Hi, here's the next kit for the range: a small six-legged walking robot that teenagers build themselves, then steer and program from a phone. We'd sell it through our school-supply and hobby dealers, about 1,000 a year. Dealers don't do repairs, so the owner has to be able to build it and change any worn part at home with small hand tools, no soldering and no glue. Pupils should also be able to look in from above and see the electronics at work.

It lives indoors on desks and classroom floors. Standing, it should fit within 280 × 280 mm and 110 mm high, weigh less than 550 g, and keep at least 15 mm clear under the belly so it doesn't ground on a cable. It has to walk forwards and sideways and turn on the spot. It should carry 50 g on top, say a sensor a class wants to try, and walk for 0.9 hours on a charge. It charges from an ordinary 5 V USB phone supply, with the battery left in place.

After the dealers' share, parts and making can't cost us more than 90 euros a kit. You know the shop: we're a small plastics firm, our presses can't mould anything over 60 mm across, and nobody here has time to trim or fit parts by hand.

The designer's answer:

**1. What the walk asks of one leg**

The robot walks on three feet while three are carried forward. At 480 g plus 50 g of payload the weight is 5.2 N. The middle leg stands alone on its side and takes about 40 % of it, 2.1 N. With a stroke of 22 mm each way, its foot gets up to 45 mm out from the lift axis: 2.1 N × 45 mm = 0.09 N m. If the foot also drags inward at friction 0.8, 1.7 N × 39 mm makes it 0.16 N m, which governs.

**2. Three axes a leg, eighteen small servos**

Two axes a leg would save six drives. But a foot that stands 53 mm from its swing axis must reach 57 mm at the end of the stroke to travel straight. Without a knee it scrubs, and it can't step sideways. So each leg gets swing, lift and knee.

The 90 euros would leave 5 euros a drive if nothing else cost anything. That means plain hobby servos with plastic gears that drive the links directly. A 40 g servo is out, since eighteen weigh 720 g. The 9 g class gives 0.18 N m stalled, and I count on 0.12 N m.

| Axis | Needs | Servo gives |
|---|---|---|
| Lift | 0.09 N m; 0.16 N m if the foot drags | 0.12 N m |
| Swing, foot scrubbing at friction 0.8 | 2.1 N × 0.8 × 57 mm = 0.10 N m | 0.12 N m |
| Knee, front foot 18 mm off plumb at the end of its stroke | 2.2 N × 18 mm = 0.04 N m; dragging outward adds 1.8 N × 58 mm, 0.14 N m in all | 0.12 N m |

The swing turns up to 28° in 0.3 s, or 93°/s. The servo does 500°/s unloaded.

**3. A 48 mm thigh**

A 70 mm thigh would stretch the robot to about 290 mm and ask 2.1 N × 68 mm = 0.14 N m of the lift. With 48 mm the robot stands about 240 mm wide, 255 mm long and 97 mm high. The foot's tip is 61 mm from the knee.

**4. Two plates, because one spline can't hold a leg**

Hung from one plate, each leg would put 2.1 N × 57 mm = 120 N mm of tilt on its servo's short plain bearing. A second plate adds a pivot 39 mm below the spline, and the tilt becomes 3 N on each. A foot that drags inward adds 1.7 N × 61 / 39 = 2.7 N at the lower one, so about 6 N there. The servo turns with the leg. Its horn is bolted on the top plate, and below it a brass bush turns in the bottom plate.

A moulded shell would do the same, but the body is 129 × 167 mm and the presses stop at 60 mm. Both plates, the thigh (68 mm) and the shin (94 mm) are therefore laser cut from one stock, 3 mm frosted acrylic. That needs no tools and serves the price. Aluminium 2 mm thick would weigh half as much again. A window in the top plate shows the controller.

**5. A hip made of its own two servos**

Stacking the lift servo under the swing servo, even lying flat, would deepen the body by 12 mm and, in the same stance, leave 6.5 mm under the belly. So they stand flank to flank. The case is 22.5 mm long and 22.5 mm high, so one servo upright and one on end fit between the same two flat cheeks.

- The cheeks are moulded in ABS, 3 and 3.5 mm thick, and fit the presses.
- Two 22 mm posts and 0.3 mm lands leave 0.2 mm for the screws to draw the cheeks onto the servos.
- Crush ribs, 0.04 mm tight, take up the play, so nobody fits parts by hand.
- The shin is centred on the swing axis, so a foot's load doesn't roll the hip sideways.

**6. Links of flat sheet**

The thigh narrows to 6.2 mm. There the load bends it with 2.1 N × 24 mm = 50 N mm, or 2.6 MPa on 19 mm³. A dragging foot also twists it: 1.7 N × 55 mm + 2.1 N × 16 mm = 127 N mm, about 9 MPa in shear.

The knee servo passes through a window in the shin and is bolted by its ears. The strips beside the window's lower end are only 1.9 and 2.5 mm wide. A scrubbing foot pushes 1.7 N at 55 mm, which gives 14 MPa in them even if the servo's ears carry nothing. The window's corners raise that, and their fatigue has yet to be worked out.

A rubber cap stretched over a barb gives grip without glue.

**7. One horn for all eighteen joints**

A moulded acetal horn lies on the far side of the sheet, and its hub reaches through to the spline. Pockets hold the nuts, so a screwdriver alone is enough there. The screw heads under the top plate are 0.8 mm high, because the lift servo's ear passes 1.1 mm below them. One tool makes 18,000 a year, which also serves the price.

**8. One cell, charged in place**

Two cells in series would need balancing and more than the 5 V that USB gives. One protected 18650 cell of 3.7 V and 2.2 Ah holds 8.1 Wh. Walking is estimated at 7 W, but the supply is reckoned at 2.2 A from the cell, or 8.1 W, so 0.9 hours takes up to 7.3 Wh.

Step-up stages make 5 V, one for each leg. Eighteen stalled servos would ask 90 W, more than the cell can give, so the rails drop together and the logic stays up. An ESP32 module provides the phone link.

Each servo's flat lead runs to its own header under the board. Knee leads pass free behind the hips, and the spare length lies in loops between the plates. There are no ducts, so a lead can snag; guides must be added.

**Making, at 1,000 kits a year**

- Laser cut: top plate, bottom plate, thigh, shin.
- Injection moulded, with draft: horn and cheeks. Left and right hips are mirrored, which costs two extra cheek tools and buys only a robot that looks alike on both sides.
- Rubber moulded: foot cap, stripped off its core.
- Turned from 6 mm bar: pivot bush.
- Bought: servos, posts, spacers, fasteners, cell, holder, radio module. The board comes ready soldered.

**Assembly and service**

1. Centre the servos. Stand two in each lower cheek with its posts and close the hip.
2. Bolt the knee servo into the shin and push on the cap.
3. Bolt the horns to thighs and top plate, then join each leg at its splines with centre screws.
4. Hang the legs on the top plate and lay the robot on its back.
5. Stand the controller on the top plate, plug in the leads and fit the cell.
6. Fit the bottom plate with four screws, then six bushes and pivot screws.

Those ten screws open the belly again, and the splines keep their trim.

**Check against the brief**

| Target | Verdict |
|---|---|
| 280 × 280 × 110 mm | Met: about 240 × 255 × 97 mm |
| Under 550 g | Met by estimate: 480 g |
| 15 mm under the belly | Met: 18.5 mm under the pivot screws' heads |
| Forwards, sideways, turning | Three axes a leg allow it; sideways gait still to be written, all gaits to be tested |
| Steering and programming by phone | Radio provided; the software isn't shown and must be written |
| 50 g payload | Up to 0.10 N m in a forward walk against 0.12, but missed at 0.16 if a foot drags along its leg: lift and knee then need stronger servos; to be tested |
| 0.9 hours | To be tested; rests on the 7 W estimate, and at 2.2 A the cell lasts 1.0 hour |
| USB charging in place | Provided on the board; to be tested |
| Hand tools, no solder or glue | Met: screwdrivers, and pliers for the knee nuts |
| Electronics in view | Met: window in the top plate |
| 60 mm moulding limit, no hand fitting | Limit met: the largest moulding, a cheek, is under 40 mm across; larger pieces are cut. The fit of the 0.04 mm ribs on real servos is to be tested |
| 90 euros | Not costed, so not shown: parts, tools and making must be added up before release; simple servos, one sheet and one horn serve it |

Weak spots still open:

- A foot more than 57 mm out from the lift axis under 2.1 N passes the servo's 0.12 N m, and a straight leg would stall it. The servos have no stops at the joint limits, so the software must keep the feet in.
- The thigh hangs on the lift spline alone, so play there shows at the foot. A scrubbing foot tilts it with 1.7 N × 39 mm + 2.1 N × 16 mm = 100 N mm about the leg's length and 1.7 N × 45 mm = 77 N mm about the vertical, together 126 N mm, so it needs a second bearing.
- The hips need servos of one make, within 0.1 mm in length and height, which the supplier must confirm.
- Only 1.65 mm of acrylic lies outside each lower pivot hole, which a drop may crack; the plate's lobes must grow.
- The power fallback needs a bench test on the first board.

design.py (build123d, millimetres) builds the pieces and their assembly, and ends with product, the parts list, where each made piece names the folder of its shop programs. Its other words: bodies: what moves as one, the first standing still; joins: how the copies of a body hold; joints: a tree, each at 0 in the pose drawn; cables: drawn only; order: each copy with the way it comes from, and how far; show: about six seconds of the product at work; yearly: how many are made in a year; spec: the ratings, loads, sizes and flows of such a product; drives: what moves each axis; tools: tool points with their payload; balances: it walks, flies, swims or balances; tolerances: datums, sizes and fits that matter, by piece. Part 1 of 2:

FILE: design.py
"""Six legs of three micro servos each, between two frosted acrylic plates."""
import math

from build123d import *


SHEET = 3  # all acrylic
M2_HOLE, M3_HOLE = 2.2, 3.2
DRAFT, LEAD_IN, EDGE_R = 1, 0.3, 0.4  # on the mouldings

# Micro servo, SG90 class. Its origin is on the shaft, at the base; X runs along the case, away from the lead.
SERVO_L, SERVO_W, SERVO_H, SERVO_R = 22.5, 12, 22.5, 0.8  # bought of one make, with length and height within 0.1
SHAFT_END = 5.8  # from the shaft to the near end of the case
SERVO_MID = SERVO_L / 2 - SHAFT_END
EAR_SPAN, EAR_PITCH, EAR_Z, EAR_T, EAR_SLIT = 31.8, 27.8, 15.9, 2.5, 1.1
EAR_HOLES = [SERVO_MID - EAR_PITCH / 2, SERVO_MID + EAR_PITCH / 2]
TOWER_D, TOWER_H, IDLER_D, IDLER_X = 11.4, 3.9, 5, 5.8
SEAMS, SEAM = (4.5, 14.4), 0.2
JOURNAL_D, JOURNAL_L, GEAR_D, GEAR_T = 5, 1.2, 9.4, 2.6  # the output gear, shut in the tower
SPLINE_D, SPLINE_ROOT, SPLINE_TEETH, SPLINE_TOP = 4.8, 4.4, 20, 29.7
SPLINE_PILOT, SPLINE_PILOT_L, SPLINE_CHAMFER = 1.6, 5.5, 0.25  # a plain hole, in which the pointed centre screw cuts its own thread
LEAD_Z, LEAD_GRIP, CORE = 4.5, 1.5, 1.2  # where the lead leaves, how deep it lies in the case, and one of its three cores

# Horn. Its origin is on the face that lies on the acrylic; the hub reaches through the acrylic to the spline.
HORN_T, HORN_PITCH, HORN_END_D, HORN_MID_D = 3, 13.5, 6.8, 7.6
HORN_Z = 32.1  # from the servo's base
HUB_D, HUB_L, HUB_HOLE, HUB_CHAMFER = 7, 5.4, 7.3, 0.2
HORN_MOUTH = 5.8  # a funnel that finds the SG90's spline, on which the socket is a push fit without play
HORN_SEAT, HORN_BORE = -1.2, 4.6  # counterbore for the centre screw
HORN_HEAD_H = 0.8  # the horn's bolts have low heads, under which the lift servo's ear passes with 1.1 to spare
NUT_AF, NUT_H = 4, 1.6  # ISO 4032 M2
NUT_POCKET, NUT_SINK = 4.1, 1.8  # keeps the nut from turning
HORN_BOLTS = [-HORN_PITCH / 2, HORN_PITCH / 2]

# Hip. X points outward from the swing axis; the thigh lies on +Y of a left hip.
HIP_Z = 33.5  # the face on which both servos stand
LIFT_X, LIFT_Z = SERVO_W, HIP_Z + SHAFT_END  # the two servos stand flank to flank
SERVO_BACK = SHEET / 2 - EAR_Z  # base of the lift and knee servos, so that the shin is centred on the swing axis
POST_AF, POST_L, POST_PITCH, POST_Y = 4, 22, 32, -2  # shorter than the cases, so that the screws draw the cheeks onto the servos
LAND_D, LAND_H, LAND_ROOT = 4.4, 0.3, 0.2  # under the upper cheek; they seat on the posts before the cheek is bent too far
POST_TAP = 6
UPPER_Z = SERVO_H
POSTS = [(LIFT_X / 2 + way * POST_PITCH / 2, POST_Y) for way in (1, -1)]
UPPER_T, LOWER_T = 3, 3.5
SEAT_PLAY = 0.15  # round each servo, between the ribs
RIB_R, RIB_CRUSH, RIB_RAMP = 0.6, 0.04, 0.5  # crush ribs in every seat take up that play
EAR_RIB_X, RIM_RIB_YS, TOWER_RIB_ANGLES = 4.2, (3.8, -14.5), (100, 180, 315)
SINK_D, SINK_DOME = 3.8, 0.5  # ISO 7047 M2 head, raised
CHEEK_FRONT = [(11, -5, 6), (25, -5, 3), (25, 6.3, 5.5), (9, 6.3, 12), (-3.5, 10, 8), (-13, 2, 4), (-13, -4.5, 3)]  # x, y, radius
UPPER_BACK = [(-3, -11.8, 4), (3, -11.8, 4)]
LOWER_BACK = [(-7.8, -8, 3), (-7.8, -18.7, 2), (7.8, -18.7, 2), (7.8, -9, 2)]  # carries the whole swing servo
RIM_W, RIM_H, RIM_ROOT, RIM_GAP = 1.2, 2, 0.3, 7  # round the swing servo's base
RIM_END_PLAY = 0.3  # takes a case of 23
BOSS_D, BOSS_L, BOSS_PILOT, BOSS_SEAT_D, BOSS_SEAT_L = 7, 5, 2.4, 4.5, 1  # lower pivot, with a seat that centres the bush
BUSH_D, BUSH_L, BUSH_BORE, BUSH_CHAMFER = 4.4, 4.7, 3.1, 0.15  # the thickest sheet, 3.4, keeps 0.3 of end play on it
FLANGE_D, FLANGE_T = 5.8, 0.6
PIVOT_HOLE = 4.7
PIVOT_D, PIVOT_L, PIVOT_PITCH = 3, 12, 1.34  # pan-head screw for plastics, PT K30

# Thigh
THIGH_L, THIGH_EYE_D, THIGH_WAIST, THIGH_NOSE_D, THIGH_BLEND = 48, 13.6, 6.2, 6.4, 1

# Shin. Its origin is the knee; X points outward and Y up along the servo.
SHIN_PEAK, SHIN_SHOULDER = (10.9, 37.8), (-12.8, 18.8)
SHIN_OUTER, SHIN_INNER, SHIN_CREST = (9.3, 2), (-8, -14), (-2, 25.6)  # a point on each of its three arcs
SHIN_PEAK_R, SHIN_SHOULDER_R = 1.8, 1.2
SEAT_W, SEAT_L, SEAT_R = 12.4, 23.2, 0.6
NOTCH_W, NOTCH_L, NOTCH_R = 4.2, 1, 0.3  # lets the lead through beside the case; it opens into the lower ear's hole
ANKLE, FOOT_LEAN = (-6.4, -46.5), 13.5  # mouth of the foot cap, and how far the foot points inward
TOE_NECK, TOE_BARB, TOE_BARB_AT, TOE_RAMP, TOE_END_D, TOE_END_AT = 4.8, 5.6, 5.8, 1.6, 4.4, 11  # under the cap
CAP_WALL, CAP_EDGE = 0.8, 1.2
CAP_SLOT = SHEET - 0.4  # grips the thinnest sheet
FOOT_R = TOE_END_D / 2 + CAP_WALL

# Body
MID_X, CORNER_X, CORNER_Y, CORNER_ANGLE = 54, 30, 69, 45
TOP_Z = HIP_Z + HORN_Z - SHEET  # undersides of the two plates
BOTTOM_Z = HIP_Z - LOWER_T - BOSS_L + BOSS_SEAT_L - BUSH_L
LOBE_FRONT, MID_LOBE, CORNER_LOBE, LOBE_R, NOSE_D, NOSE_BLEND = 5.5, 29.6, 33, 2, 7, 3
TOP_END_R, TOP_SIDE_R = 30, 26  # scallops
WINDOW_END, WINDOW_CORNER, WINDOW_WAIST, WINDOW_POINT, WINDOW_CORNER_R = 34.5, (13, 25.5), (11.3, 17), 17.5, 0.6
BOTTOM_LOBE_R, BOTTOM_END_R = 4, 46
BOTTOM_SIDE_R = 90

# Controller
SPACER_L, SPACER_AF, SPACER_TAP = 30, 5.5, 10
STUD_SPACER_L, STUD_L = 6, 8  # hold the board, which stands on them on the upturned top plate while it is wired
SPACERS = [(x, y) for x in (-29.5, 29.5) for y in (-32, 39.5)]
BOARD_Z, BOARD_T, BOARD_R = BOTTOM_Z + SHEET + SPACER_L, 1.6, 1.5
BOARD_HALF = [(35, -48), (35, -14), (39.5, -9.5), (39.5, 3.5), (35, 8), (35, 44)]
RADIO_Y, TOUCH_PITCH = 28, 9
RADIO_W, RADIO_L, RADIO_FRONT, RADIO_T, RADIO_PITCH = 18, 25.5, -9.75, 0.8, 1.27  # ESP32-WROOM-32, about the middle of its pads
SHIELD_W, SHIELD_L, SHIELD_H, SHIELD_T = 15.8, 17.6, 2.3, 0.2
SOCKET_X, SOCKET_Y, SOCKET_TURN = 4.9, -24, 10
LAMPS = [(13.5, 40), (23.5, 0), (13.5, -40), (-13.5, -40), (-23.5, 0), (-13.5, 40)]
PIN_PITCH, PIN, PIN_HOLE, PIN_TAIL, PIN_L, HEADER_BASE = 2.54, 0.64, 1, 3, 5.8, 2.5  # 0.1 inch pin strip
HEADER_X, HEADER_PITCH, HEADER_YS = 17, 4.5, {"front": -21, "middle": 15, "rear": 28.5}  # three for each leg, under the board
PLUG_W, PLUG_T, PLUG_L, PLUG_KEY = 7.9, 2.7, 14, 0.7  # JR servo plug
CELL_D, CELL_L, CELL_Y, CELL_DROP, BUTTON_D, BUTTON_H = 18.4, 68, -3, 11.5, 6.6, 1  # protected 18650, across the body under the board
HOLDER_L, HOLDER_W, HOLDER_H, HOLDER_END, HOLDER_CLAW, HOLDER_BORE = 77, 20.8, 15.5, 2.5, 16, 18.7
HOLDER_PITCH, HOLDER_PIN, HOLDER_HOLE = 72.9, 1.3, 1.6
PEG_PITCH, PEG_D, PEG_HOLE, PEG_BARB, PEG_SLIT = 62, 2.4, 2.6, 3.2, 1.2
PEG_WELL_D, PEG_WELL_L, PEG_RAMP = 4, 1.5, 22  # each peg roots in a well, which gives its halves the length to bend

# Travel of the three axes: each way from the lobe's direction, each way from level, and the angle between thigh and shin.
# Each servo turns about 180 degrees and has no stop at these limits; the controller's program must keep them
SWING_RANGE, LIFT_RANGE, KNEE_RANGE = 40, 60, (40, 160)
# The stance: each hip's turn from its lobe's direction, and how far the shin's top leans inward
STANCE = {("right", "front"): (-4, 13), ("right", "middle"): (0, 7), ("right", "rear"): (-1, 7),
          ("left", "rear"): (1, 3), ("left", "middle"): (0, 1), ("left", "front"): (1, 5)}
ROWS = {"front": (CORNER_X, -CORNER_Y, -CORNER_ANGLE), "middle": (MID_X, 0, 0), "rear": (CORNER_X, CORNER_Y, CORNER_ANGLE)}
AXES = ("swing", "lift", "knee")

UP = (Align.CENTER, Align.CENTER, Align.MIN)
DOWN = (Align.CENTER, Align.CENTER, Align.MAX)
X, Y, Z = Vector(1, 0, 0), Vector(0, 1, 0), Vector(0, 0, 1)


def polar(length, angle):
    return Vector(length, 0).rotate(Axis.Z, angle)


def nearest(shapes, point):
    return shapes.sort_by_distance(Vector(point))[0]


def frame(origin, x_dir, z_dir):
    return Plane(origin, x_dir, z_dir).location


def point(place, *at):
    return (place * Pos(*at)).position


def way(place, *along):
    return point(place, *along) - place.position


TOE = Location((*ANKLE, 0), (0, 0, -90 - FOOT_LEAN))  # on the shin; X runs down the foot
FOOT = point(TOE, TOE_END_AT, 0, 0)  # centre of the foot's round end


class Leg:
    """Where the links and servos of one leg stand."""

    def __init__(self, side, row, number):
        self.side, self.row, self.number, self.name = side, row, number, f"{row} {side}"
        self.hand = 1 if side == "left" else -1
        x, y, angle = ROWS[row]
        self.axis = Vector(-self.hand * x, y)
        self.heading = 180 - angle if side == "left" else angle
        self.turn, self.lean = STANCE[side, row]
        knee_z = FOOT_R - FOOT.rotate(Axis.Z, self.lean).Y
        self.lift = math.degrees(math.asin((knee_z - LIFT_Z) / THIGH_L))  # the foot is on the floor
        self.bend = 90 - self.lift + self.lean
        self.lobe = Location(self.axis, (0, 0, self.heading))
        self.hip = self.lobe * Rot(0, 0, self.turn)
        shaft, along = Y * self.hand, X.rotate(Axis.Y, -self.lift)
        lift_at = Vector(LIFT_X, 0, LIFT_Z)
        knee_at = lift_at + along * THIGH_L
        self.case = {"swing": self.hip * frame(Z * HIP_Z, -shaft, Z),
                     "lift": self.hip * frame(lift_at + shaft * SERVO_BACK, Z, shaft),
                     "knee": self.hip * frame(knee_at + shaft * SERVO_BACK, Z.rotate(Axis.Y, -self.lean), shaft)}
        self.output = {"swing": self.lobe * Pos(0, 0, HIP_Z),
                       "lift": self.hip * frame(lift_at + shaft * SERVO_BACK, along, shaft),
                       "knee": self.hip * frame(knee_at + shaft * SERVO_BACK, along, shaft)}
        self.horn = {axis: self.output[axis] * Pos(0, 0, HORN_Z) for axis in AXES}
        self.thigh = self.horn["lift"] * Pos(0, 0, -SHEET)
        self.shin = self.hip * frame(knee_at + Y * SHEET / 2, X.rotate(Axis.Y, -self.lean), -Y)
        self.cap = self.shin * Pos(0, 0, SHEET / 2) * TOE
        self.posts = [self.hip * Pos(x, self.hand * y, HIP_Z) for x, y in POSTS]
        self.header = {axis: frame((-self.hand * HEADER_X, HEADER_YS[row] + (k - 1) * HEADER_PITCH, BOARD_Z), X * self.hand, -Z) for k, axis in enumerate(AXES)}
        self.plug = {axis: self.header[axis] * Pos(0, 0, HEADER_BASE) for axis in AXES}


LEGS = [Leg(side, row, k) for k, (side, row) in enumerate(STANCE)]  # anticlockwise from above
SERVOS = [(leg, axis) for leg in LEGS for axis in AXES]


# ---------------------------------------------------------------- acrylic

def make_top_plate():
    corners = [[point(leg.lobe, LOBE_FRONT, s * (MID_LOBE if leg.row == "middle" else CORNER_LOBE) / 2) for s in (-1, 1)] for leg in LEGS]
    with BuildPart() as plate:
        with BuildSketch() as outline:
            with BuildLine():
                for k, leg in enumerate(LEGS):
                    following = (k + 1) % len(LEGS)
                    Line(*corners[k])
                    RadiusArc(corners[k][1], corners[following][0], TOP_SIDE_R if LEGS[following].side == leg.side else TOP_END_R)
            make_face()
            fillet(outline.vertices(), LOBE_R)
            with Locations([leg.lobe * Pos(HORN_PITCH / 2, 0) * Rot(0, 0, 180) for leg in LEGS]):
                Circle(NOSE_D / 2)
        extrude(amount=SHEET)
        fillet([nearest(plate.edges().filter_by(Axis.Z), point(leg.lobe, LOBE_FRONT, s * NOSE_D / 2)) for leg in LEGS for s in (-1, 1)], NOSE_BLEND)
        with BuildSketch() as window:
            x, y = WINDOW_CORNER
            with BuildLine():
                for s in (-1, 1):
                    ThreePointArc((-x, s * y), (0, s * WINDOW_END), (x, s * y))
                    for t in (-1, 1):
                        ThreePointArc((t * x, s * y), (t * WINDOW_WAIST[0], s * WINDOW_WAIST[1]), (t * WINDOW_POINT, 0))
            make_face()
            fillet(window.vertices(), WINDOW_CORNER_R)
        extrude(amount=SHEET, mode=Mode.SUBTRACT)
        with Locations([leg.lobe for leg in LEGS]):
            Hole(HUB_HOLE / 2)
            with GridLocations(HORN_PITCH, 0, 2, 1):
                Hole(M2_HOLE / 2)
    return plate.part


def make_bottom_plate():
    scallops = []  # each touches the lobes of two neighbouring hips
    for leg, following in zip(LEGS, LEGS[1:] + LEGS[:1]):
        radius = BOTTOM_SIDE_R if following.side == leg.side else BOTTOM_END_R
        chord = following.axis - leg.axis
        centre = leg.axis + chord / 2 + chord.normalized().cross(Z) * math.sqrt((radius + BOTTOM_LOBE_R) ** 2 - chord.length ** 2 / 4)
        scallops.append([hip.axis + (centre - hip.axis).normalized() * BOTTOM_LOBE_R for hip in (leg, following)] + [radius])
    with BuildPart() as plate:
        with BuildSketch():
            with BuildLine():
                for k, leg in enumerate(LEGS):
                    RadiusArc(*scallops[k])
                    ThreePointArc(scallops[k - 1][1], point(leg.lobe, BOTTOM_LOBE_R, 0), scallops[k][0])
            make_face()
        extrude(amount=SHEET)
        with Locations([leg.axis for leg in LEGS]):
            Hole(PIVOT_HOLE / 2)
        with Locations(SPACERS):
            Hole(M3_HOLE / 2)
    return plate.part


def make_thigh():
    eye, waist, half = THIGH_EYE_D / 2, THIGH_WAIST / 2, THIGH_L / 2
    flank = (half ** 2 + waist ** 2 - eye ** 2) / (2 * (eye - waist))  # the arc that touches both eyes
    touch = Vector(half, waist + flank).normalized() * eye
    with BuildPart() as thigh:
        with BuildSketch() as outline:
            with BuildLine():
                for s in (-1, 1):
                    ThreePointArc((touch.X, s * touch.Y), (half, s * waist), (THIGH_L - touch.X, s * touch.Y))
                ThreePointArc((touch.X, touch.Y), (-eye, 0), (touch.X, -touch.Y))
                ThreePointArc((THIGH_L - touch.X, touch.Y), (THIGH_L + eye, 0), (THIGH_L - touch.X, -touch.Y))
            make_face()
            with Locations((0, 0), (THIGH_L, 0)):
                SlotCenterToCenter(HORN_PITCH, THIGH_NOSE_D)
            neck = math.sqrt(eye ** 2 - THIGH_NOSE_D ** 2 / 4)
            fillet([nearest(outline.vertices(), (x, s * THIGH_NOSE_D / 2)) for x in (-neck, THIGH_L + neck) for s in (-1, 1)], THIGH_BLEND)
        extrude(amount=SHEET)
        with Locations((0, 0), (THIGH_L, 0)):
            Hole(HUB_HOLE / 2)
            with GridLocations(HORN_PITCH, 0, 2, 1):
                Hole(M2_HOLE / 2)
    return thigh.part


def toe_outline(wall=0):
    """The barbed end of the shin, or the cap round it, from the cap's mouth along X."""
    steps = [(0, TOE_NECK / 2 + wall), (TOE_BARB_AT - TOE_RAMP, TOE_NECK / 2 + wall), (TOE_BARB_AT, TOE_BARB / 2 + wall)]
    end = TOE_END_D / 2 + wall
    reach = Vector(steps[-1]) - Vector(TOE_END_AT, 0)
    touch = Vector(TOE_END_AT, 0) + (reach.normalized() * end).rotate(Axis.Z, -math.degrees(math.acos(end / reach.length)))
    flank = [*steps, (touch.X, touch.Y)]
    with BuildSketch() as toe:
        with BuildLine():
            Polyline(*[(x, -y) for x, y in flank[::-1]], *flank)
            ThreePointArc(flank[-1], (TOE_END_AT + end, 0), (touch.X, -touch.Y))
        make_face()
        fillet([nearest(toe.vertices(), (x, s * y)) for x, y in steps[1:] for s in (-1, 1)], 2 * TOE_RAMP)
    return toe.sketch


def make_shin():
    heel, instep = point(TOE, 0, TOE_NECK / 2), point(TOE, 0, -TOE_NECK / 2)
    toe, sill = TOE * toe_outline(), SERVO_MID - SEAT_L / 2
    with BuildPart() as shin:
        with BuildSketch() as outline:
            with BuildLine():
                ThreePointArc(heel, SHIN_OUTER, SHIN_PEAK)
                ThreePointArc(SHIN_PEAK, SHIN_CREST, SHIN_SHOULDER)
                ThreePointArc(SHIN_SHOULDER, SHIN_INNER, instep)
                Line(instep, heel)
            make_face()
            fillet(nearest(outline.vertices(), SHIN_PEAK), SHIN_PEAK_R)
            fillet(nearest(outline.vertices(), SHIN_SHOULDER), SHIN_SHOULDER_R)
            add(toe)
            with Locations((0, SERVO_MID)):
                RectangleRounded(SEAT_W, SEAT_L, SEAT_R, mode=Mode.SUBTRACT)
            with Locations((0, sill)):
                RectangleRounded(NOTCH_W, 2 * NOTCH_L, NOTCH_R, mode=Mode.SUBTRACT)
            with Locations((0, (sill + EAR_HOLES[0]) / 2)):
                SlotCenterToCenter(sill - EAR_HOLES[0], M2_HOLE, rotation=90, mode=Mode.SUBTRACT)
            fillet([nearest(outline.vertices(), (s * x, y)) for x, y in ((NOTCH_W / 2, sill), (M2_HOLE / 2, sill - NOTCH_L)) for s in (-1, 1)], NOTCH_R)
        extrude(amount=SHEET)
        with Locations((0, EAR_HOLES[1])):
            Hole(M2_HOLE / 2)
    return shin.part


# ---------------------------------------------------------------- mouldings

def make_foot_cap():
    outside, inside = toe_outline(CAP_WALL), toe_outline()
    with BuildPart() as cap:
        extrude(outside, amount=SHEET / 2 + CAP_WALL, both=True)
        flats = cap.faces().filter_by(Plane.XY)
        fillet([edge for edge in flats.edges() if edge.center().X > 0.1], CAP_EDGE)
        extrude(inside, amount=CAP_SLOT / 2, both=True, mode=Mode.SUBTRACT)
    return cap.part


def spline_outline():
    with BuildSketch() as spline:
        Polygon(*[polar((SPLINE_ROOT if k % 2 else SPLINE_D) / 2, k * 180 / SPLINE_TEETH) for k in range(2 * SPLINE_TEETH)], align=None)
    return spline.sketch


def make_horn():
    spline, socket_top = spline_outline(), SPLINE_TOP - HORN_Z
    tip, middle, end = HORN_PITCH / 2, HORN_MID_D / 2, HORN_END_D / 2
    with BuildPart() as horn:
        with BuildSketch():
            flank = end + (tip ** 2 + (middle - end) ** 2) / (2 * (middle - end))  # the arc that touches both round ends
            touch = Vector(tip, 0) + Vector(tip, flank - middle).normalized() * end
            with BuildLine():
                for s in (-1, 1):
                    ThreePointArc((-touch.X, s * touch.Y), (0, s * middle), (touch.X, s * touch.Y))
                    ThreePointArc((s * touch.X, touch.Y), (s * (tip + end), 0), (s * touch.X, -touch.Y))
            make_face()
        extrude(amount=HORN_T, taper=DRAFT)
        fillet(horn.faces().sort_by(Axis.Z)[-1].edges(), EDGE_R)
        with BuildSketch():
            Circle(HUB_D / 2)
        extrude(amount=-HUB_L, taper=DRAFT)
        chamfer(horn.faces().sort_by(Axis.Z)[0].edges(), HUB_CHAMFER)
        extrude(Pos(0, 0, socket_top) * spline, amount=-HUB_L, mode=Mode.SUBTRACT)
        with Locations((0, 0, -HUB_L)):  # lead-in for the spline
            Cone(HORN_MOUTH / 2, HORN_MOUTH / 2 - 1, 0.9, align=UP, mode=Mode.SUBTRACT)
        with BuildSketch(Plane.XY.offset(HORN_T)):
            Circle(HORN_BORE / 2)
        extrude(amount=HORN_SEAT - HORN_T, taper=DRAFT, mode=Mode.SUBTRACT)
        with BuildSketch(Plane.XY.offset(HORN_T)):
            with GridLocations(HORN_PITCH, 0, 2, 1):
                RegularPolygon(NUT_POCKET / 2, 6, major_radius=False)
        extrude(amount=-NUT_SINK, mode=Mode.SUBTRACT)
        with GridLocations(HORN_PITCH / 2, 0, 3, 1):
            Hole(M2_HOLE / 2)
    return horn.part


def cheek_outline(back):
    corners = CHEEK_FRONT + back
    with BuildSketch() as outline:
        with BuildLine():
            FilletPolyline(*[c[:2] for c in corners], radius=[c[2] for c in corners], close=True)
        make_face()
    return outline.sketch


EAR_SLOT = (LIFT_X, SERVO_BACK + EAR_Z + EAR_T / 2)


def inner_face(cheek):
    """The face that lies on the servos."""
    return cheek.faces().filter_by_position(Axis.Z, -0.01, 0.01).sort_by(SortBy.AREA)[-1]


def servo_seat(cheek):
    """The edge of the opening that takes the lift servo's ear."""
    return nearest(inner_face(cheek).inner_wires(), EAR_SLOT)


def rib_at(x, y, angle):
    """The centre of the crush rib that bears on a servo at x, y, from the side at that angle."""
    return Vector(x, y) + polar(RIB_R - RIB_CRUSH, angle)


EAR_RIBS = [rib_at(EAR_SLOT[0] + SERVO_W / 2, EAR_SLOT[1], 0),
            *[rib_at(EAR_SLOT[0] + s * EAR_RIB_X, EAR_SLOT[1] + t * EAR_T / 2, 90 * t) for s in (-1, 1) for t in (-1, 1)]]
TOWER_RIBS = [polar(TOWER_D / 2 + RIB_R - RIB_CRUSH, angle) for angle in TOWER_RIB_ANGLES]
RIM_RIBS = [rib_at(-SERVO_W / 2, y, 180) for y in RIM_RIB_YS]


def crush_ribs(centres, mouth, floor):
    """Round ribs from the floor of a seat to its mouth, where they run out in a ramp."""
    inward = math.copysign(1, floor - mouth)
    start = mouth + inward * LEAD_IN
    with BuildPart() as rib:
        with BuildSketch(Plane.XZ):
            Polygon((0, start), (RIB_R / 2, start), (RIB_R, start + inward * RIB_RAMP), (RIB_R, floor), (0, floor), align=None)
        revolve(axis=Axis.Z)
    return [Pos(centre) * rib.part for centre in centres]


def make_upper_cheek_left():
    outline, ribs = cheek_outline(UPPER_BACK), crush_ribs(EAR_RIBS + TOWER_RIBS, 0, UPPER_T)
    with BuildPart() as cheek:
        extrude(outline, amount=UPPER_T, dir=Z, taper=DRAFT)
        fillet(cheek.faces().sort_by(Axis.Z)[-1].edges(), EDGE_R)
        with BuildSketch() as keyhole:  # round the swing servo's gear tower and the lift servo's upper ear
            Circle(TOWER_D / 2 + SEAT_PLAY)
            with Locations((0, -IDLER_X / 2)):
                SlotCenterToCenter(IDLER_X, IDLER_D + 2 * SEAT_PLAY, rotation=90)
            with Locations((LIFT_X + SERVO_W / 2 + SEAT_PLAY, EAR_SLOT[1])):
                Rectangle(LIFT_X + SERVO_W / 2, EAR_T + 2 * SEAT_PLAY, align=(Align.MAX, Align.CENTER))
            fillet([v for v in keyhole.vertices() if 0 < v.X < LIFT_X and v.Y > 0.5], 0.5)
        extrude(amount=UPPER_T, mode=Mode.SUBTRACT)
        chamfer(servo_seat(cheek.part).edges(), LEAD_IN)
        add(ribs)
        with BuildSketch():
            with Locations(POSTS):
                Circle(LAND_D / 2)
        extrude(amount=-LAND_H, taper=DRAFT)
        fillet([nearest(inner_face(cheek.part).edges(), post) for post in POSTS], LAND_ROOT)
        with Locations([(x, y, UPPER_T) for x, y in POSTS]):
            CounterSinkHole(M2_HOLE / 2, SINK_D / 2 + 0.1, counter_sink_angle=90)
    return cheek.part


def make_lower_cheek_left():
    outline, ribs = cheek_outline(LOWER_BACK), crush_ribs(EAR_RIBS, 0, -LOWER_T) + crush_ribs(RIM_RIBS, RIM_H, 0)
    boss_end = -LOWER_T - BOSS_L
    with BuildPart() as cheek:
        extrude(outline, amount=LOWER_T, dir=-Z, taper=DRAFT)
        with BuildSketch():  # rim, open toward the lift servo
            with Locations((0, -SERVO_MID)):
                RectangleRounded(SERVO_W + 2 * (SEAT_PLAY + RIM_W), SERVO_L + 2 * (RIM_END_PLAY + RIM_W), SERVO_R + RIM_W)
                RectangleRounded(SERVO_W + 2 * SEAT_PLAY, SERVO_L + 2 * RIM_END_PLAY, SERVO_R, mode=Mode.SUBTRACT)
            with Locations((SERVO_W / 4, SERVO_BACK - 0.5)):
                Rectangle(SERVO_W, 2 * SERVO_L, align=(Align.MIN, Align.MIN), mode=Mode.SUBTRACT)
            with Locations((-SERVO_W / 2, POST_Y)):  # gap beside the inner post
                Rectangle(SERVO_W / 2, RIM_GAP, mode=Mode.SUBTRACT)
        extrude(amount=RIM_H)
        chamfer(cheek.edges().group_by(Axis.Z)[-1], LEAD_IN)
        fillet(inner_face(cheek.part).inner_wires().edges(), RIM_ROOT)
        with BuildSketch(Plane.XY.offset(-LOWER_T)):
            Circle(BOSS_D / 2)
        extrude(amount=-BOSS_L, taper=DRAFT)
        fillet(nearest(cheek.edges().filter_by(GeomType.CIRCLE), (BOSS_D / 2, 0, -LOWER_T)), 0.8)
        with BuildSketch(Plane.XY.offset(boss_end)):
            Circle(BOSS_PILOT / 2 + 0.05)
        extrude(amount=-boss_end, taper=DRAFT / 2, mode=Mode.SUBTRACT)
        with Locations((0, 0, boss_end)):  # seat of the bush, and lead-ins for bush and screw
            Cylinder(BOSS_SEAT_D / 2, BOSS_SEAT_L, align=UP, mode=Mode.SUBTRACT)
            Cone(BOSS_SEAT_D / 2 + LEAD_IN, BOSS_SEAT_D / 2 - LEAD_IN, 2 * LEAD_IN, align=UP, mode=Mode.SUBTRACT)
        fillet(nearest(cheek.edges().filter_by(GeomType.CIRCLE), (BOSS_SEAT_D / 2, 0, boss_end + BOSS_SEAT_L)), BUSH_CHAMFER)
        with Locations((0, 0, boss_end + BOSS_SEAT_L)):
            Cone(BOSS_PILOT / 2 + LEAD_IN, BOSS_PILOT / 2 - LEAD_IN, 2 * LEAD_IN, align=UP, mode=Mode.SUBTRACT)
        with BuildSketch(Plane.XY):
            with Locations(EAR_SLOT):
                RectangleRounded(SERVO_W + 2 * SEAT_PLAY, EAR_T + 2 * SEAT_PLAY, 2 * SEAT_PLAY)
        extrude(amount=-LOWER_T, mode=Mode.SUBTRACT)
        chamfer(servo_seat(cheek.part).edges(), LEAD_IN)
        add(ribs)
        with Locations([frame((x, y, -LOWER_T), X, -Z) for x, y in POSTS]):
            CounterSinkHole(M2_HOLE / 2, SINK_D / 2 + 0.1, counter_sink_angle=90)
    return cheek.part


def mirrored(left):
    with BuildPart() as right:
        add(mirror(left, Plane.XZ, mode=Mode.PRIVATE))
    return right.part


def make_upper_cheek_right():
    return mirrored(make_upper_cheek_left())


def make_lower_cheek_right():
    return mirrored(make_lower_cheek_left())


# ---------------------------------------------------------------- turned piece and board

def make_pivot_bush():
    """It goes up through the bottom plate into the hip's boss, where the pivot screw clamps it. The plate lies on its flange."""
    with BuildPart() as bush:
        Cylinder(FLANGE_D / 2, FLANGE_T, align=DOWN)
        Cylinder(BUSH_D / 2, BUSH_L, align=UP)
        chamfer(bush.faces().sort_by(Axis.Z)[-1].edges(), BUSH_CHAMFER)
        Hole(BUSH_BORE / 2)
    return bush.part


BOARD_CORNERS = BOARD_HALF + [(-x, y) for x, y in BOARD_HALF[::-1]]


def make_controller_board():
    with BuildPart() as board:
        with BuildSketch() as outline:
            Polygon(*BOARD_CORNERS, align=None)
            fillet(outline.vertices(), BOARD_R)
        extrude(amount=BOARD_T)
        with Locations(SPACERS):
            Hole(M3_HOLE / 2)
        with Locations([(leg.header[axis].position.X, leg.header[axis].position.Y) for leg, axis in SERVOS]):
            with GridLocations(PIN_PITCH, 0, 3, 1):
                Hole(PIN_HOLE / 2)
        with Locations((0, CELL_Y)):
            with GridLocations(HOLDER_PITCH, 0, 2, 1):
                Hole(HOLDER_HOLE / 2)
            with GridLocations(PEG_PITCH, 0, 2, 1):
                Hole(PEG_HOLE / 2)
    return board.part


# ---------------------------------------------------------------- bought pieces

def make_servo_case():
    top = SERVO_H + TOWER_H
    with BuildPart() as case:
        with BuildSketch():
            with Locations((SERVO_MID, 0)):
                RectangleRounded(SERVO_L, SERVO_W, SERVO_R)
        extrude(amount=SERVO_H)
        chamfer(case.faces().sort_by(Axis.Z)[0].edges(), 0.4)
        for z in SEAMS:  # between bottom cover, middle case and gear cover
            with BuildSketch(Plane.XY.offset(z)):
                with Locations((SERVO_MID, 0)):
                    Rectangle(SERVO_L + 1, SERVO_W + 1)
                    RectangleRounded(SERVO_L - 2 * SEAM, SERVO_W - 2 * SEAM, SERVO_R - SEAM, mode=Mode.SUBTRACT)
            extrude(amount=SEAM, mode=Mode.SUBTRACT)
        with BuildSketch(Plane.XY.offset(EAR_Z)):
            with Locations((SERVO_MID, 0)):
                RectangleRounded(EAR_SPAN, SERVO_W, SERVO_R)
            with Locations([(x, 0) for x in EAR_HOLES]):
                Circle(M2_HOLE / 2, mode=Mode.SUBTRACT)
            with Locations((SERVO_MID, 0)):
                with GridLocations(EAR_SPAN, 0, 2, 1):
                    Rectangle(EAR_SPAN - EAR_PITCH, EAR_SLIT, mode=Mode.SUBTRACT)
        extrude(amount=EAR_T)
        with BuildSketch(Plane.XY.offset(SERVO_H)):
            Circle(TOWER_D / 2)
            with Locations((IDLER_X / 2, 0)):
                SlotCenterToCenter(IDLER_X, IDLER_D)
        extrude(amount=TOWER_H)
        chamfer(case.faces().sort_by(Axis.Z)[-1].edges(), 0.3)
        with BuildSketch(Plane.XY.offset(SERVO_H)):  # panel over the motor, with the seat of its shaft
            with Locations((12.6, 0)):
                RectangleRounded(5.6, 8.6, 1.2)
                Circle(1, mode=Mode.SUBTRACT)
        extrude(amount=-SEAM, mode=Mode.SUBTRACT)
        with Locations((IDLER_X, 0, top)):  # seat of the gear pin
            Hole(0.7, SEAM)
        with Locations((0, 0, top)):
            Hole(JOURNAL_D / 2 + 0.03, JOURNAL_L)
        with Locations((0, 0, top - JOURNAL_L + 0.05)):
            Cylinder(GEAR_D / 2 + 0.2, GEAR_T + 0.1, align=DOWN, mode=Mode.SUBTRACT)
        with Locations(frame((SERVO_MID, 0, 0), X, -Z)):  # the four case screws lie sunk in the base
            with GridLocations(SERVO_L - 3.6, SERVO_W - 3.6, 2, 2):
                Hole(1.1, 0.8)
        with Locations((-SHAFT_END, 0, LEAD_Z)):
            Box(2 * LEAD_GRIP, 3 * CORE + 0.4, CORE + 0.4, mode=Mode.SUBTRACT)
    return case.part


def make_servo_output():
    top, spline = SERVO_H + TOWER_H, spline_outline()
    with BuildPart() as output:
        with Locations((0, 0, top)):
            Cylinder(JOURNAL_D / 2, JOURNAL_L, align=DOWN)
        with Locations((0, 0, top - JOURNAL_L)):
            Cylinder(GEAR_D / 2, GEAR_T, align=DOWN)
        extrude(Pos(0, 0, top) * spline, amount=SPLINE_TOP - top)
        with BuildSketch(Plane.XZ):
            Polygon((SPLINE_D / 2 - SPLINE_CHAMFER, SPLINE_TOP), (SPLINE_D / 2 + 1, SPLINE_TOP), (SPLINE_D / 2 + 1, SPLINE_TOP - SPLINE_CHAMFER - 1), align=None)
        revolve(axis=Axis.Z, mode=Mode.SUBTRACT)
        with Locations((0, 0, SPLINE_TOP)):
            Hole(SPLINE_PILOT / 2, SPLINE_PILOT_L)
    return output.part


def cross_recess(top, width, depth):
    with BuildPart() as recess:
        for turn in (0, 90):
            with BuildSketch(Plane.XZ.rotated((0, 0, turn))):
                Polygon((-width / 2, top), (-width / 6, top - depth), (width / 6, top - depth), (width / 2, top), align=None)
            extrude(amount=width / 9, both=True)
    return recess.part


def pan_screw(d, length, head_d, head_h, pointed=False):
    recess = cross_recess(head_h, 0.55 * head_d, 0.55 * d)
    with BuildPart() as screw:
        with BuildSketch(Plane.XZ):
            with BuildLine():
                tip = [(0.1 * d, -length), (d / 2, 0.8 * d - length)] if pointed else [(0.38 * d, -length), (d / 2, 0.12 * d - length)]
                Polyline((0.3 * head_d, head_h), (0, head_h), (0, -length), *tip, (d / 2, 0), (head_d / 2, 0), (head_d / 2, 0.45 * head_h))
                TangentArc((head_d / 2, 0.45 * head_h), (0.3 * head_d, head_h), tangent=(0, 1))
            make_face()
        revolve(axis=Axis.Z)
        add(recess, mode=Mode.SUBTRACT)
    return screw.part


def make_spline_screw():
    return pan_screw(2, 6, 3.8, 1.66, pointed=True)


def make_horn_screw():
    return pan_screw(2, 6, 4, HORN_HEAD_H)


def make_ear_screw():
    return pan_screw(2, 8, 4, 1.6)


def make_spacer_screw():
    return pan_screw(3, 10, 5.6, 2.4)


def make_pivot_screw():
    return pan_screw(PIVOT_D, PIVOT_L, 5.6, 2.2)


def make_post_screw():
    recess = cross_recess(SINK_DOME, 2.2, 1.3)
    with BuildPart() as screw:
        with BuildSketch(Plane.XZ):
            with BuildLine():
                Polyline((0, SINK_DOME), (0, -8), (0.8, -8), (1, -7.8), (1, 0.9 - SINK_D / 2), (SINK_D / 2, -0.1), (SINK_D / 2, 0))
                TangentArc((0, SINK_DOME), (SINK_D / 2, 0), tangent=(1, 0))
            make_face()
        revolve(axis=Axis.Z)
        add(recess, mode=Mode.SUBTRACT)
    return screw.part


def make_nut():
    with BuildPart() as nut:
        with BuildSketch(Plane.XZ):
            Polygon((1, 0), (NUT_AF / 2, 0), (NUT_AF / 2 + 0.4, 0.3), (NUT_AF / 2 + 0.4, NUT_H - 0.3), (NUT_AF / 2, NUT_H), (1, NUT_H), align=None)
        revolve(axis=Axis.Z)
        with BuildSketch():
            RegularPolygon(NUT_AF / 2, 6, major_radius=False)
        extrude(amount=NUT_H, mode=Mode.INTERSECT)
    return nut.part


def make_hip_post():
    with BuildPart() as post:
        with BuildSketch():
            RegularPolygon(POST_AF / 2, 6, major_radius=False, rotation=30)
        extrude(amount=POST_L)
        with Locations(Pos(0, 0, POST_L), Rot(180, 0, 0)):
            Hole(1, POST_TAP)
    return post.part


def make_board_spacer():
    with BuildPart() as spacer:
        with BuildSketch():
            RegularPolygon(SPACER_AF / 2, 6, major_radius=False, rotation=30)
        extrude(amount=SPACER_L)
        with Locations(Pos(0, 0, SPACER_L), Rot(180, 0, 0)):
            Hole(1.5, SPACER_TAP)
    return spacer.part


def make_stud_spacer():
    with BuildPart() as spacer:
        with BuildSketch():
            RegularPolygon(SPACER_AF / 2, 6, major_radius=False, rotation=30)
        extrude(amount=STUD_SPACER_L)
        Cylinder(1.5, STUD_L, align=DOWN)
        chamfer(spacer.faces().sort_by(Axis.Z)[0].edges(), LEAD_IN)
        with Locations((0, 0, STUD_SPACER_L)):
            Hole(1.5, STUD_SPACER_L - 2)
    return spacer.part


def make_servo_header():
    with BuildPart() as header:
        Box(3 * PIN_PITCH, PIN_PITCH, HEADER_BASE, align=UP)
        chamfer(header.edges().filter_by(Axis.Z), EDGE_R)
        with Locations((0, 0, -PIN_TAIL)):
            with GridLocations(PIN_PITCH, 0, 3, 1):
                Box(PIN, PIN, PIN_TAIL + HEADER_BASE + PIN_L, align=UP)
    return header.part


def make_servo_plug():
    with BuildPart() as plug:
        with BuildSketch() as outline:
            Rectangle(PLUG_W, PLUG_T)
            chamfer(outline.vertices().group_by(Axis.Y)[-1], PLUG_KEY)
        extrude(amount=PLUG_L)
        with GridLocations(PIN_PITCH, 0, 3, 1):
            Box(PIN, PIN - 0.04, PIN_L + 0.5, align=UP, mode=Mode.SUBTRACT)  # the contact's leaves pinch the pin
            with Locations((0, 0, PLUG_L)):
                Hole(CORE / 2 + 0.2, LEAD_GRIP)
    return plug.part


def make_radio_module():
    with BuildPart() as module:
        with BuildSketch():
            with Locations((0, RADIO_FRONT)):
                Rectangle(RADIO_W, RADIO_L, align=(Align.CENTER, Align.MIN))
                with GridLocations(RADIO_PITCH, 0, 10, 1):  # castellated pads
                    Circle(0.28, mode=Mode.SUBTRACT)
            with GridLocations(RADIO_W, RADIO_PITCH, 2, 14):
                Circle(0.28, mode=Mode.SUBTRACT)
        extrude(amount=RADIO_T)
    return module.part


def make_radio_shield():
    with BuildPart() as shield:
        Box(SHIELD_W, SHIELD_L, SHIELD_H, align=UP)
        fillet(shield.edges().group_by(Axis.Z)[-1] + shield.edges().filter_by(Axis.Z), 0.35)
        Box(SHIELD_W - 2 * SHIELD_T, SHIELD_L - 2 * SHIELD_T, SHIELD_H - SHIELD_T, align=UP, mode=Mode.SUBTRACT)
        with Locations((2 - SHIELD_W / 2, 3 - SHIELD_L / 2, SHIELD_H)):  # vent
            Hole(0.5)
    return shield.part


def make_cell():
    with BuildPart() as cell:
        Cylinder(CELL_D / 2, CELL_L - BUTTON_H, align=UP)
        fillet(cell.edges().filter_by(GeomType.CIRCLE), 0.6)
        Cylinder(BUTTON_D / 2, CELL_L, align=UP)
    return cell.part


def make_cell_holder():
    """Z points away from the board. Two claws close over the cell's middle, and a sprung contact bears on each end."""
    room = HOLDER_L - 2 * HOLDER_END
    with BuildPart() as holder:
        Box(HOLDER_L, HOLDER_W, HOLDER_H, align=UP)
        with Locations((0, 0, CELL_DROP)):
            Cylinder(HOLDER_BORE / 2, room, rotation=(0, 90, 0), mode=Mode.SUBTRACT)
        with Locations((0, 0, CELL_DROP - 3)):
            with GridLocations((room + HOLDER_CLAW) / 2, 0, 2, 1):
                Box((room - HOLDER_CLAW) / 2, HOLDER_W, HOLDER_H, align=UP, mode=Mode.SUBTRACT)
        with Locations((0, 0, CELL_DROP + 2.5)):
            Box(HOLDER_CLAW, CELL_D - 0.7, HOLDER_H, align=UP, mode=Mode.SUBTRACT)
        with Locations((0, 0, CELL_DROP)):
            with GridLocations((room + CELL_L) / 2, 0, 2, 1):
                Box((room - CELL_L) / 2, 5, 5)
        with Locations((room / 2, 0, 0)):  # only the cell's button passes between these ribs, so a reversed cell makes no contact
            with GridLocations(0, BUTTON_D + 3, 1, 2):
                Box((room - CELL_L) / 2 + 0.8 * BUTTON_H, 2, HOLDER_H, align=(Align.MAX, Align.CENTER, Align.MIN))
        with GridLocations(HOLDER_PITCH, 0, 2, 1):
            Cylinder(HOLDER_PIN / 2, PIN_TAIL, align=DOWN)
        with GridLocations(PEG_PITCH, 0, 2, 1):
            Cylinder(PEG_WELL_D / 2, PEG_WELL_L, align=UP, mode=Mode.SUBTRACT)
        with BuildSketch(Plane.XY.offset(-BOARD_T)):  # split pegs catch behind the board, so that the solder joints don't carry the cell
            with GridLocations(PEG_PITCH, 0, 2, 1):
                SlotOverall(PEG_BARB, PEG_D)
        extrude(amount=-BOARD_T, taper=PEG_RAMP)
        with Locations((0, 0, PEG_WELL_L)):
            with GridLocations(PEG_PITCH, 0, 2, 1):
                Cylinder(PEG_D / 2, PEG_WELL_L + BOARD_T, align=DOWN)
                Box(PEG_SLIT, PEG_BARB, PEG_WELL_L + 2 * BOARD_T, align=DOWN, mode=Mode.SUBTRACT)
    return holder.part

# ---------------------------------------------------------------- the assembly

FLIP = Rot(180, 0, 0)
LEFT, RIGHT = [leg for leg in LEGS if leg.side == "left"], [leg for leg in LEGS if leg.side == "right"]
HOLDER = frame((0, CELL_Y, BOARD_Z), X, -Z)

if __name__ == "__main__":
    thigh, shin, horn, foot_cap, bush = make_thigh(), make_shin(), make_horn(), make_foot_cap(), make_pivot_bush()
    upper_left, lower_left = make_upper_cheek_left(), make_lower_cheek_left()
    upper_right, lower_right = make_upper_cheek_right(), make_lower_cheek_right()
    case, output, post, spacer = make_servo_case(), make_servo_output(), make_hip_post(), make_board_spacer()
    horn_screw, ear_screw, post_screw, nut = make_horn_screw(), make_ear_screw(), make_post_screw(), make_nut()
    spline_screw, stud_spacer = make_spline_screw(), make_stud_spacer()
    pivot_screw, spacer_screw, header, plug = make_pivot_screw(), make_spacer_screw(), make_servo_header(), make_servo_plug()
    assembly = Compound(children=[
        Pos(0, 0, TOP_Z) * make_top_plate(),  # Top plate-1
        Pos(0, 0, BOTTOM_Z) * make_bottom_plate(),  # Bottom plate-1
        *[leg.thigh * thigh for leg in LEGS],  # Thigh
        *[leg.shin * shin for leg in LEGS],  # Shin
        *[leg.cap * foot_cap for leg in LEGS],  # Foot cap
        *[leg.hip * Pos(0, 0, HIP_Z + UPPER_Z) * upper_left for leg in LEFT],  # Upper cheek left
        *[leg.hip * Pos(0, 0, HIP_Z + UPPER_Z) * upper_right for leg in RIGHT],  # Upper cheek right
        *[leg.hip * Pos(0, 0, HIP_Z) * lower_left for leg in LEFT],  # Lower cheek left
        *[leg.hip * Pos(0, 0, HIP_Z) * lower_right for leg in RIGHT],  # Lower cheek right
        *[place * post for leg in LEGS for place in leg.posts],  # Hip post
        *[place * end * post_screw for leg in LEGS for end in (Pos(0, 0, -LOWER_T) * FLIP, Pos(0, 0, UPPER_Z + UPPER_T)) for place in leg.posts],  # Post screw
        *[leg.hip * Pos(0, 0, BOTTOM_Z) * bush for leg in LEGS],  # Pivot bush
        *[leg.hip * Pos(0, 0, BOTTOM_Z - FLANGE_T) * FLIP * pivot_screw for leg in LEGS],  # Pivot screw
        *[leg.case[axis] * case for leg, axis in SERVOS],  # Servo case
        *[leg.output[axis] * output for leg, axis in SERVOS],  # Servo output
        *[leg.horn[axis] * horn for leg, axis in SERVOS],  # Horn
        *[leg.horn[axis] * Pos(0, 0, HORN_SEAT) * spline_screw for leg, axis in SERVOS],  # Spline screw
        *[leg.horn[axis] * Pos(x, 0, -SHEET) * FLIP * horn_screw for leg, axis in SERVOS for x in HORN_BOLTS],  # Horn screw
        *[leg.horn[axis] * Pos(x, 0, HORN_T - NUT_SINK) * nut for leg, axis in SERVOS for x in HORN_BOLTS],  # Horn nut
        *[leg.case["knee"] * Pos(x, 0, EAR_Z - SHEET) * FLIP * ear_screw for leg in LEGS for x in EAR_HOLES],  # Ear screw
        *[leg.case["knee"] * Pos(x, 0, EAR_Z + EAR_T) * nut for leg in LEGS for x in EAR_HOLES],  # Ear nut
        Pos(0, 0, BOARD_Z) * make_controller_board(),  # Controller board-1
        Pos(0, RADIO_Y, BOARD_Z + BOARD_T) * make_radio_module(),  # Radio module-1
        Pos(0, RADIO_Y, BOARD_Z + BOARD_T + RADIO_T) * make_radio_shield(),  # Radio shield-1
        *[Pos(x, y, BOTTOM_Z + SHEET) * spacer for x, y in SPACERS],  # Board spacer
        *[Pos(x, y, BOARD_Z + BOARD_T) * stud_spacer for x, y in SPACERS],  # Stud spacer
        *[Pos(x, y, BOTTOM_Z) * FLIP * spacer_screw for x, y in SPACERS],  # Spacer screw
        *[leg.header[axis] * header for leg, axis in SERVOS],  # Servo header
        *[leg.plug[axis] * plug for leg, axis in SERVOS],  # Servo plug
        HOLDER * make_cell_holder(),  # Cell holder-1
        HOLDER * frame((-CELL_L / 2, 0, CELL_DROP), Y, X) * make_cell(),  # Battery cell-1
    ])


def copies(piece, index, each=1):
    """Names of the index-th set of a piece's copies, counted from 0."""
    return [f"{piece}-{index * each + k + 1}" for k in range(each)]


def servo(leg, axis):
    return leg.number * len(AXES) + AXES.index(axis)


def of(piece, leg, axis=None, each=1):
    """The copies of a piece that belong to one leg, or to one of its axes."""
    if "cheek" in piece:
        return copies(f"{piece} {leg.side}", leg.number % len(ROWS))
    return copies(piece, servo(leg, axis) if axis else leg.number, each)


def horn_set(leg, axis):
    return [c for piece, each in (("Servo output", 1), ("Horn", 1), ("Spline screw", 1), ("Horn screw", 2), ("Horn nut", 2)) for c in of(piece, leg, axis, each)]


def xyz(vector):
    return [round(v, 4) for v in vector]


def bodies(leg):
    return {f"{leg.name} hip": of("Upper cheek", leg) + of("Lower cheek", leg) + of("Hip post", leg, each=2) + of("Post screw", leg, each=4) + of("Pivot bush", leg)
            + of("Pivot screw", leg) + of("Servo case", leg, "swing") + of("Servo case", leg, "lift"),
            f"{leg.name} thigh": of("Thigh", leg) + horn_set(leg, "lift") + horn_set(leg, "knee"),
            f"{leg.name} shin": of("Shin", leg) + of("Foot cap", leg) + of("Servo case", leg, "knee") + of("Ear screw", leg, each=2) + of("Ear nut", leg, each=2)}


def joints(leg):
    """Positive turns a hip anticlockwise from above, raises a thigh and opens a knee."""
    across = xyz(way(leg.hip, 0, -1, 0))
    chain = [("swing", "body", "hip", [0, 0, 1], -SWING_RANGE - leg.turn, SWING_RANGE - leg.turn),
             ("lift", f"{leg.name} hip", "thigh", across, -LIFT_RANGE - leg.lift, LIFT_RANGE - leg.lift),
             ("knee", f"{leg.name} thigh", "shin", across, KNEE_RANGE[0] - leg.bend, KNEE_RANGE[1] - leg.bend)]
    return [{"name": f"{leg.name} {axis}", "type": "hinge", "on": on, "moves": f"{leg.name} {link}", "at": xyz(point(leg.case[axis], 0, 0, SERVO_H + TOWER_H)),
             "axis": direction, "range": [round(low), round(high)]} for axis, on, link, direction, low, high in chain]


def drive(leg, axis):
    pair = of("Servo case", leg, axis) + of("Servo output", leg, axis)
    return {"joint": f"{leg.name} {axis}", "by": pair if axis == "lift" else pair[::-1], "rated": 0.12, "peak": 0.18, "speed": 500, "brake": False}


def put(names, source=None, travel=20):
    return {"put": names, "from": xyz(source), "travel": travel} if source is not None else {"put": names}


def horn_steps(pairs, outside):
    """Horns on the far side of the acrylic, nuts in their pockets, screws from the servo's side."""
    return [put([c for leg, axis in pairs for c in of(piece, leg, axis, each)], outside * s, 12) for piece, each, s in (("Horn", 1, 1), ("Horn nut", 2, 1), ("Horn screw", 2, -1))]


def leg_steps(leg):
    shaft, screws = way(leg.hip, 0, leg.hand, 0), of("Post screw", leg, each=4)
    unit = {axis: of("Servo case", leg, axis) + of("Servo output", leg, axis) for axis in AXES}
    return [{"group": f"{leg.name} thigh set", "steps": [put(of("Thigh", leg)), *horn_steps([(leg, "lift"), (leg, "knee")], shaft)]},
            {"group": f"{leg.name} shin set", "steps": [
                put(of("Shin", leg)), put(unit["knee"], shaft, 25), put(of("Ear screw", leg, each=2), -shaft), put(of("Ear nut", leg, each=2), shaft, 12),
                put(of("Foot cap", leg), way(leg.cap, 1, 0, 0))]},
            {"group": f"{leg.name} leg", "steps": [
                put(of("Lower cheek", leg)), put(of("Hip post", leg, each=2), Z), put(screws[:2], -Z), put(unit["swing"], Z, 30), put(unit["lift"], Z, 35),
                put(of("Upper cheek", leg), Z), put(screws[2:], Z),
                put([f"@{leg.name} thigh set"], shaft), put(of("Spline screw", leg, "lift"), shaft),
                put([f"@{leg.name} shin set"], -shaft, 35), put(of("Spline screw", leg, "knee"), shaft)]}]


def every(piece, count):
    return copies(piece, 0, count)


# The robot is built on its top plate, one leg at a time, and then lies on its back: the controller is stood on that plate, and the leads and
# the cell go in from the open belly. The bottom plate closes it. It is the one door to the cell and the plugs, and comes off with the
# screws that are in it, while legs, splines and board stay as they are. The cell is charged in place.
ORDER = [
    *[step for leg in LEGS for step in leg_steps(leg)],
    {"group": "controller", "steps": [
        put(["Controller board-1"]), put(["Radio module-1", "Radio shield-1"], Z), put(every("Servo header", len(SERVOS)), -Z), put(["Cell holder-1"], -Z),
        put(every("Stud spacer", len(SPACERS)), Z), put(every("Board spacer", len(SPACERS)), -Z)]},
    put(["Top plate-1"]), *horn_steps([(leg, "swing") for leg in LEGS], Z),
    *[step for leg in LEGS for step in (put([f"@{leg.name} leg"], -Z, 45), put(of("Spline screw", leg, "swing"), Z))],
    put(["@controller"], -Z, 45), put(every("Servo plug", len(SERVOS)), -Z, 30), put(["Battery cell-1"], -Z, 35),
    put(["Bottom plate-1"], -Z), put(every("Spacer screw", len(SPACERS)), -Z),
    *[step for leg in LEGS for step in (put(of("Pivot bush", leg), -Z, 10), put(of("Pivot screw", leg), -Z))]]

# The way of each lead. HIP_WAYS and KNEE_WAYS are on a left hip. BAY_WAYS lie between the plates, where the spare length is looped
# and is drawn on as the leg moves; a way named after a row is the right leg's, and is mirrored for the left.
HIP_WAYS = {"swing": [(-1, 11, 40)], "lift": [(9, -11, 28), (-4, -13, 27)]}
KNEE_WAYS = {"high": [(48, -13, 46), (25, -22, 48), (0, -27, 43)],
             "slack": [(50, -12, 40), (28, -19, 35), (0, -25, 37)],
             "low": [(49, -12, 42), (28, -14, 32), (4, -21, 27)]}
KNEE_SAG = {"front left": "low", "rear left": "slack", "middle right": "slack"}
BAY_WAYS = {
    ("front left", "swing"): [(-17, -74, 45), (-17, -64, 48), (-14, -55, 39), (-18, -51, 29), (-18, -41, 27), (-17, -29, 29)],
    ("front left", "lift"): [(-16, -64, 28), (-11, -59, 30), (-15, -49, 33), (-16, -40, 47), (-8, -30, 44), (-4, -26, 30), (-12, -22, 27)],
    ("front left", "knee"): [(-16, -57, 27), (0, -59, 27), (17, -58, 26), (27, -44, 31), (7, -39, 40), (-19, -35, 36), (-25, -24, 29), (-21, -17, 30)],
    ("front right", "swing"): [(17, -73, 45), (18, -60, 51), (10, -55, 52), (7, -52, 46), (13, -50, 39), (20, -44, 33), (18, -30, 29)],
    ("front right", "lift"): [(20, -56, 32), (10, -59, 34), (-3, -56, 43), (-6, -49, 38), (8, -49, 28), (22, -42, 27), (22, -24, 28)],
    ("front right", "knee"): [(32, -47, 34), (10, -53, 32), (-10, -53, 29), (-13, -44, 31), (4, -37, 37), (8, -24, 30), (13, -18, 30)],
    ("middle left", "swing"): [(-43, -20, 41), (-32, -21, 42), (-20, -36, 42), (-6, -41, 46), (-1, -27, 38), (-6, -9, 28), (-16, 5, 28)],
    ("middle right", "swing"): [(43, -20, 39), (32, -22, 40), (21, -33, 42), (9, -36, 46), (4, -24, 39), (6, -9, 28), (16, 5, 28)],
    ("middle", "lift"): [(36, 15, 27), (24, 23, 27), (5, 30, 36), (2, 18, 41), (4, 12, 30), (12, 12, 29)],
    ("middle", "knee"): [(37, 32, 36), (21, 37, 40), (9, 40, 43), (5, 29, 47), (6, 22, 42), (3, 14, 30), (13, 15, 27)],
    ("rear", "swing"): [(33, 51, 46), (16, 47, 46), (5, 43, 37), (8, 31, 28), (14, 25, 29)],
    ("rear", "lift"): [(10, 69, 28), (3, 60, 28), (3, 47, 28), (11, 38, 27), (17, 32, 29)],
    ("rear", "knee"): [(5, 75, 40), (3, 63, 45), (3, 52, 45), (3, 49, 37), (6, 55, 29), (17, 58, 27), (24, 48, 27), (19, 37, 30)],
}
CORES = ("#5a2a1c plastic", "#d3180f plastic", "#ff8a10 plastic")  # ground, 5 V and signal


def lead_way(leg, axis):
    """Bodies and points from a servo to its plug."""
    outside = KNEE_WAYS[KNEE_SAG.get(leg.name, "high")] if axis == "knee" else HIP_WAYS[axis]
    links = (["shin", "thigh"] if axis == "knee" else ["hip", "hip"]) + ["hip"] * (len(outside) - 1)
    on_leg = [point(leg.case[axis], LEAD_GRIP - SHAFT_END - 0.1, 0, LEAD_Z), *[point(leg.hip, x, leg.hand * y, z) for x, y, z in outside]]
    bay = BAY_WAYS.get((leg.name, axis)) or [(-leg.hand * x, y, z) for x, y, z in BAY_WAYS[leg.row, axis]]
    on_body = [*map(Vector, bay), point(leg.plug[axis], 0, 0, PLUG_L - LEAD_GRIP + 0.1)]
    return [(f"{leg.name} {link}", p) for link, p in zip(links, on_leg)] + [("body", p) for p in on_body]


def lead(leg, axis):
    """The three cores of a flat lead, side by side. It twists evenly along its length, and fans out into the plug."""
    owners, points = zip(*lead_way(leg, axis))
    ahead = [way(leg.case[axis], -1, 0, 0), *[((b - a).normalized() + (c - b).normalized()).normalized() for a, b, c in zip(points, points[1:], points[2:])], Z]
    across = [way(leg.case[axis], 0, -1, 0)]
    for a, b, before, after in zip(points, points[1:], ahead, ahead[1:]):
        side, chord = across[-1], (b - a).normalized()
        for p, q in ((before, chord), (chord, after)):
            side -= (p + q) * side.dot(q) / (1 + p.dot(q))
        across.append(side)
    twist = math.degrees(math.atan2(across[-1].cross(X * leg.hand).Z, across[-1].dot(X * leg.hand)))
    across = [side.rotate(Axis((0, 0, 0), along), twist * k / (len(points) - 1)) for k, (side, along) in enumerate(zip(across, ahead))]
    pitches = [CORE] * (len(points) - 1) + [PIN_PITCH]
    return [{"d": CORE, "finish": finish, "through": [[owner, xyz(p + side * pitch * (k - 1)), xyz(along)] for owner, p, side, pitch, along in zip(owners, points, across, pitches, ahead)]}
            for k, finish in enumerate(CORES)]


# The tripod gait: three feet push while the other three are carried forward
STRIDE, STEP_HEIGHT, TURN_STEP, BEAT = 22, 16, 11, 0.3
GAIT = [(0, 0), (-1, 0), (0, 1), (1, 0)]  # how far ahead and how high a foot is at each beat


def angles(leg, foot):
    """Swing, lift and knee with the foot's centre at this point."""
    to = point(leg.hip.inverse(), *foot)
    out, down = math.hypot(to.X, to.Y) - LIFT_X, LIFT_Z - to.Z
    span, shin = math.hypot(out, down), FOOT.length
    lift = math.acos((THIGH_L ** 2 + span ** 2 - shin ** 2) / (2 * THIGH_L * span)) - math.atan2(down, out)
    knee = math.acos((THIGH_L ** 2 + shin ** 2 - span ** 2) / (2 * THIGH_L * shin))
    return [math.degrees(a) for a in (math.atan2(to.Y, to.X), lift, knee)]


def beat(count, stride=0, turn=0, height=STEP_HEIGHT):
    move = {}
    for leg in LEGS:
        ahead, up = GAIT[(count + 2 * leg.number) % len(GAIT)]
        stance = point(leg.shin, FOOT.X, FOOT.Y, SHEET / 2)
        foot = stance.rotate(Axis.Z, ahead * turn) + Vector(0, -ahead * stride, up * height)
        move |= {f"{leg.name} {axis}": round(now - rest, 1) for axis, now, rest in zip(AXES, angles(leg, foot), angles(leg, stance))}
    return {"move": move, "seconds": BEAT}


def wave(swing, lift, knee):
    return {"move": {f"front right {axis}": angle for axis, angle in zip(AXES, (swing, lift, knee))}, "seconds": 1.5 * BEAT}


SHOW = [{"light": True, "seconds": BEAT}, *[beat(k, stride=STRIDE) for k in range(8)], *[beat(k, turn=TURN_STEP) for k in range(4)], beat(0, height=0),
        wave(0, 28, 75), wave(25, 28, 55), wave(-10, 28, 75), wave(0, 0, 0)]

SERVO = "SG90 micro servo, 5 V, 0.18 N m stall, 260:1 spur gears, potentiometer"
RADIO = "ESP32-WROOM-32 Wi-Fi and Bluetooth module, 3.3 V"
FROSTED, WHITE, STEEL = "#e6e8ec plastic", "#f4f3ee plastic", "zinc steel"


def tapped(d, pitch, start, end):
    return {"male": False, "d": d, "pitch": pitch, "from": [0, 0, start], "to": [0, 0, end]}


product = {
    "name": "Walking robot",
    "yearly": 1000,
    "pieces": {
        "Top plate": {"folder": "top_plate", "material": "acrylic", "finish": FROSTED},
        "Bottom plate": {"folder": "bottom_plate", "material": "acrylic", "finish": FROSTED},
        "Thigh": {"folder": "thigh", "material": "acrylic", "finish": FROSTED},
        "Shin": {"folder": "shin", "material": "acrylic", "finish": FROSTED},
        "Foot cap": {"folder": "foot_cap", "material": "rubber NR", "finish": "black rubber"},
        "Horn": {"folder": "horn", "material": "acetal (POM)", "finish": WHITE},
        **{f"{level} cheek {side}": {"folder": f"{level.lower()}_cheek_{side}", "material": "ABS", "finish": WHITE} for level in ("Upper", "Lower") for side in ("left", "right")},
        "Pivot bush": {"folder": "pivot_bush", "material": "brass C360", "finish": "nickel"},
        "Controller board": {"folder": "controller_board", "material": "FR4"},
        "Servo case": {"bought": SERVO, "finish": "#0b2a9c plastic", "material": "PC", "grams": 8.6},
        "Servo output": {"bought": SERVO, "finish": WHITE, "material": "acetal (POM)", "grams": 0.4},
        "Hip post": {"bought": "aluminium hexagon spacer M2 x 22, tapped at both ends", "finish": "aluminium", "material": "aluminium 6061-T6", "grams": 0.7,
                     "threads": [tapped(2, 0.4, 0, POST_TAP), tapped(2, 0.4, POST_L, POST_L - POST_TAP)]},
        "Board spacer": {"bought": "nylon hexagon spacer M3 x 30, tapped at both ends", "finish": WHITE, "material": "PA6", "grams": 0.8,
                         "threads": [tapped(3, 0.5, 0, SPACER_TAP), tapped(3, 0.5, SPACER_L, SPACER_L - SPACER_TAP)]},
        "Stud spacer": {"bought": "nylon hexagon spacer M3 x 6, male and female", "finish": WHITE, "material": "PA6", "grams": 0.2,
                        "threads": [{"male": True, "d": 3, "pitch": 0.5, "from": [0, 0, 0], "to": [0, 0, -STUD_L]}]},
        "Spline screw": {"bought": "TAPPING 2x6", "finish": STEEL},
        "Horn screw": {"bought": "low-head machine screw M2x6, head 4 x 0.8, cross recess", "finish": STEEL, "material": "cold-heading steel C10C", "grams": 0.2,
                       "threads": [{"male": True, "d": 2, "pitch": 0.4, "from": [0, 0, 0], "to": [0, 0, -6]}]},
        "Ear screw": {"bought": "ISO7045 M2x8", "finish": STEEL},
        "Horn nut": {"bought": "ISO4032 M2", "finish": STEEL},
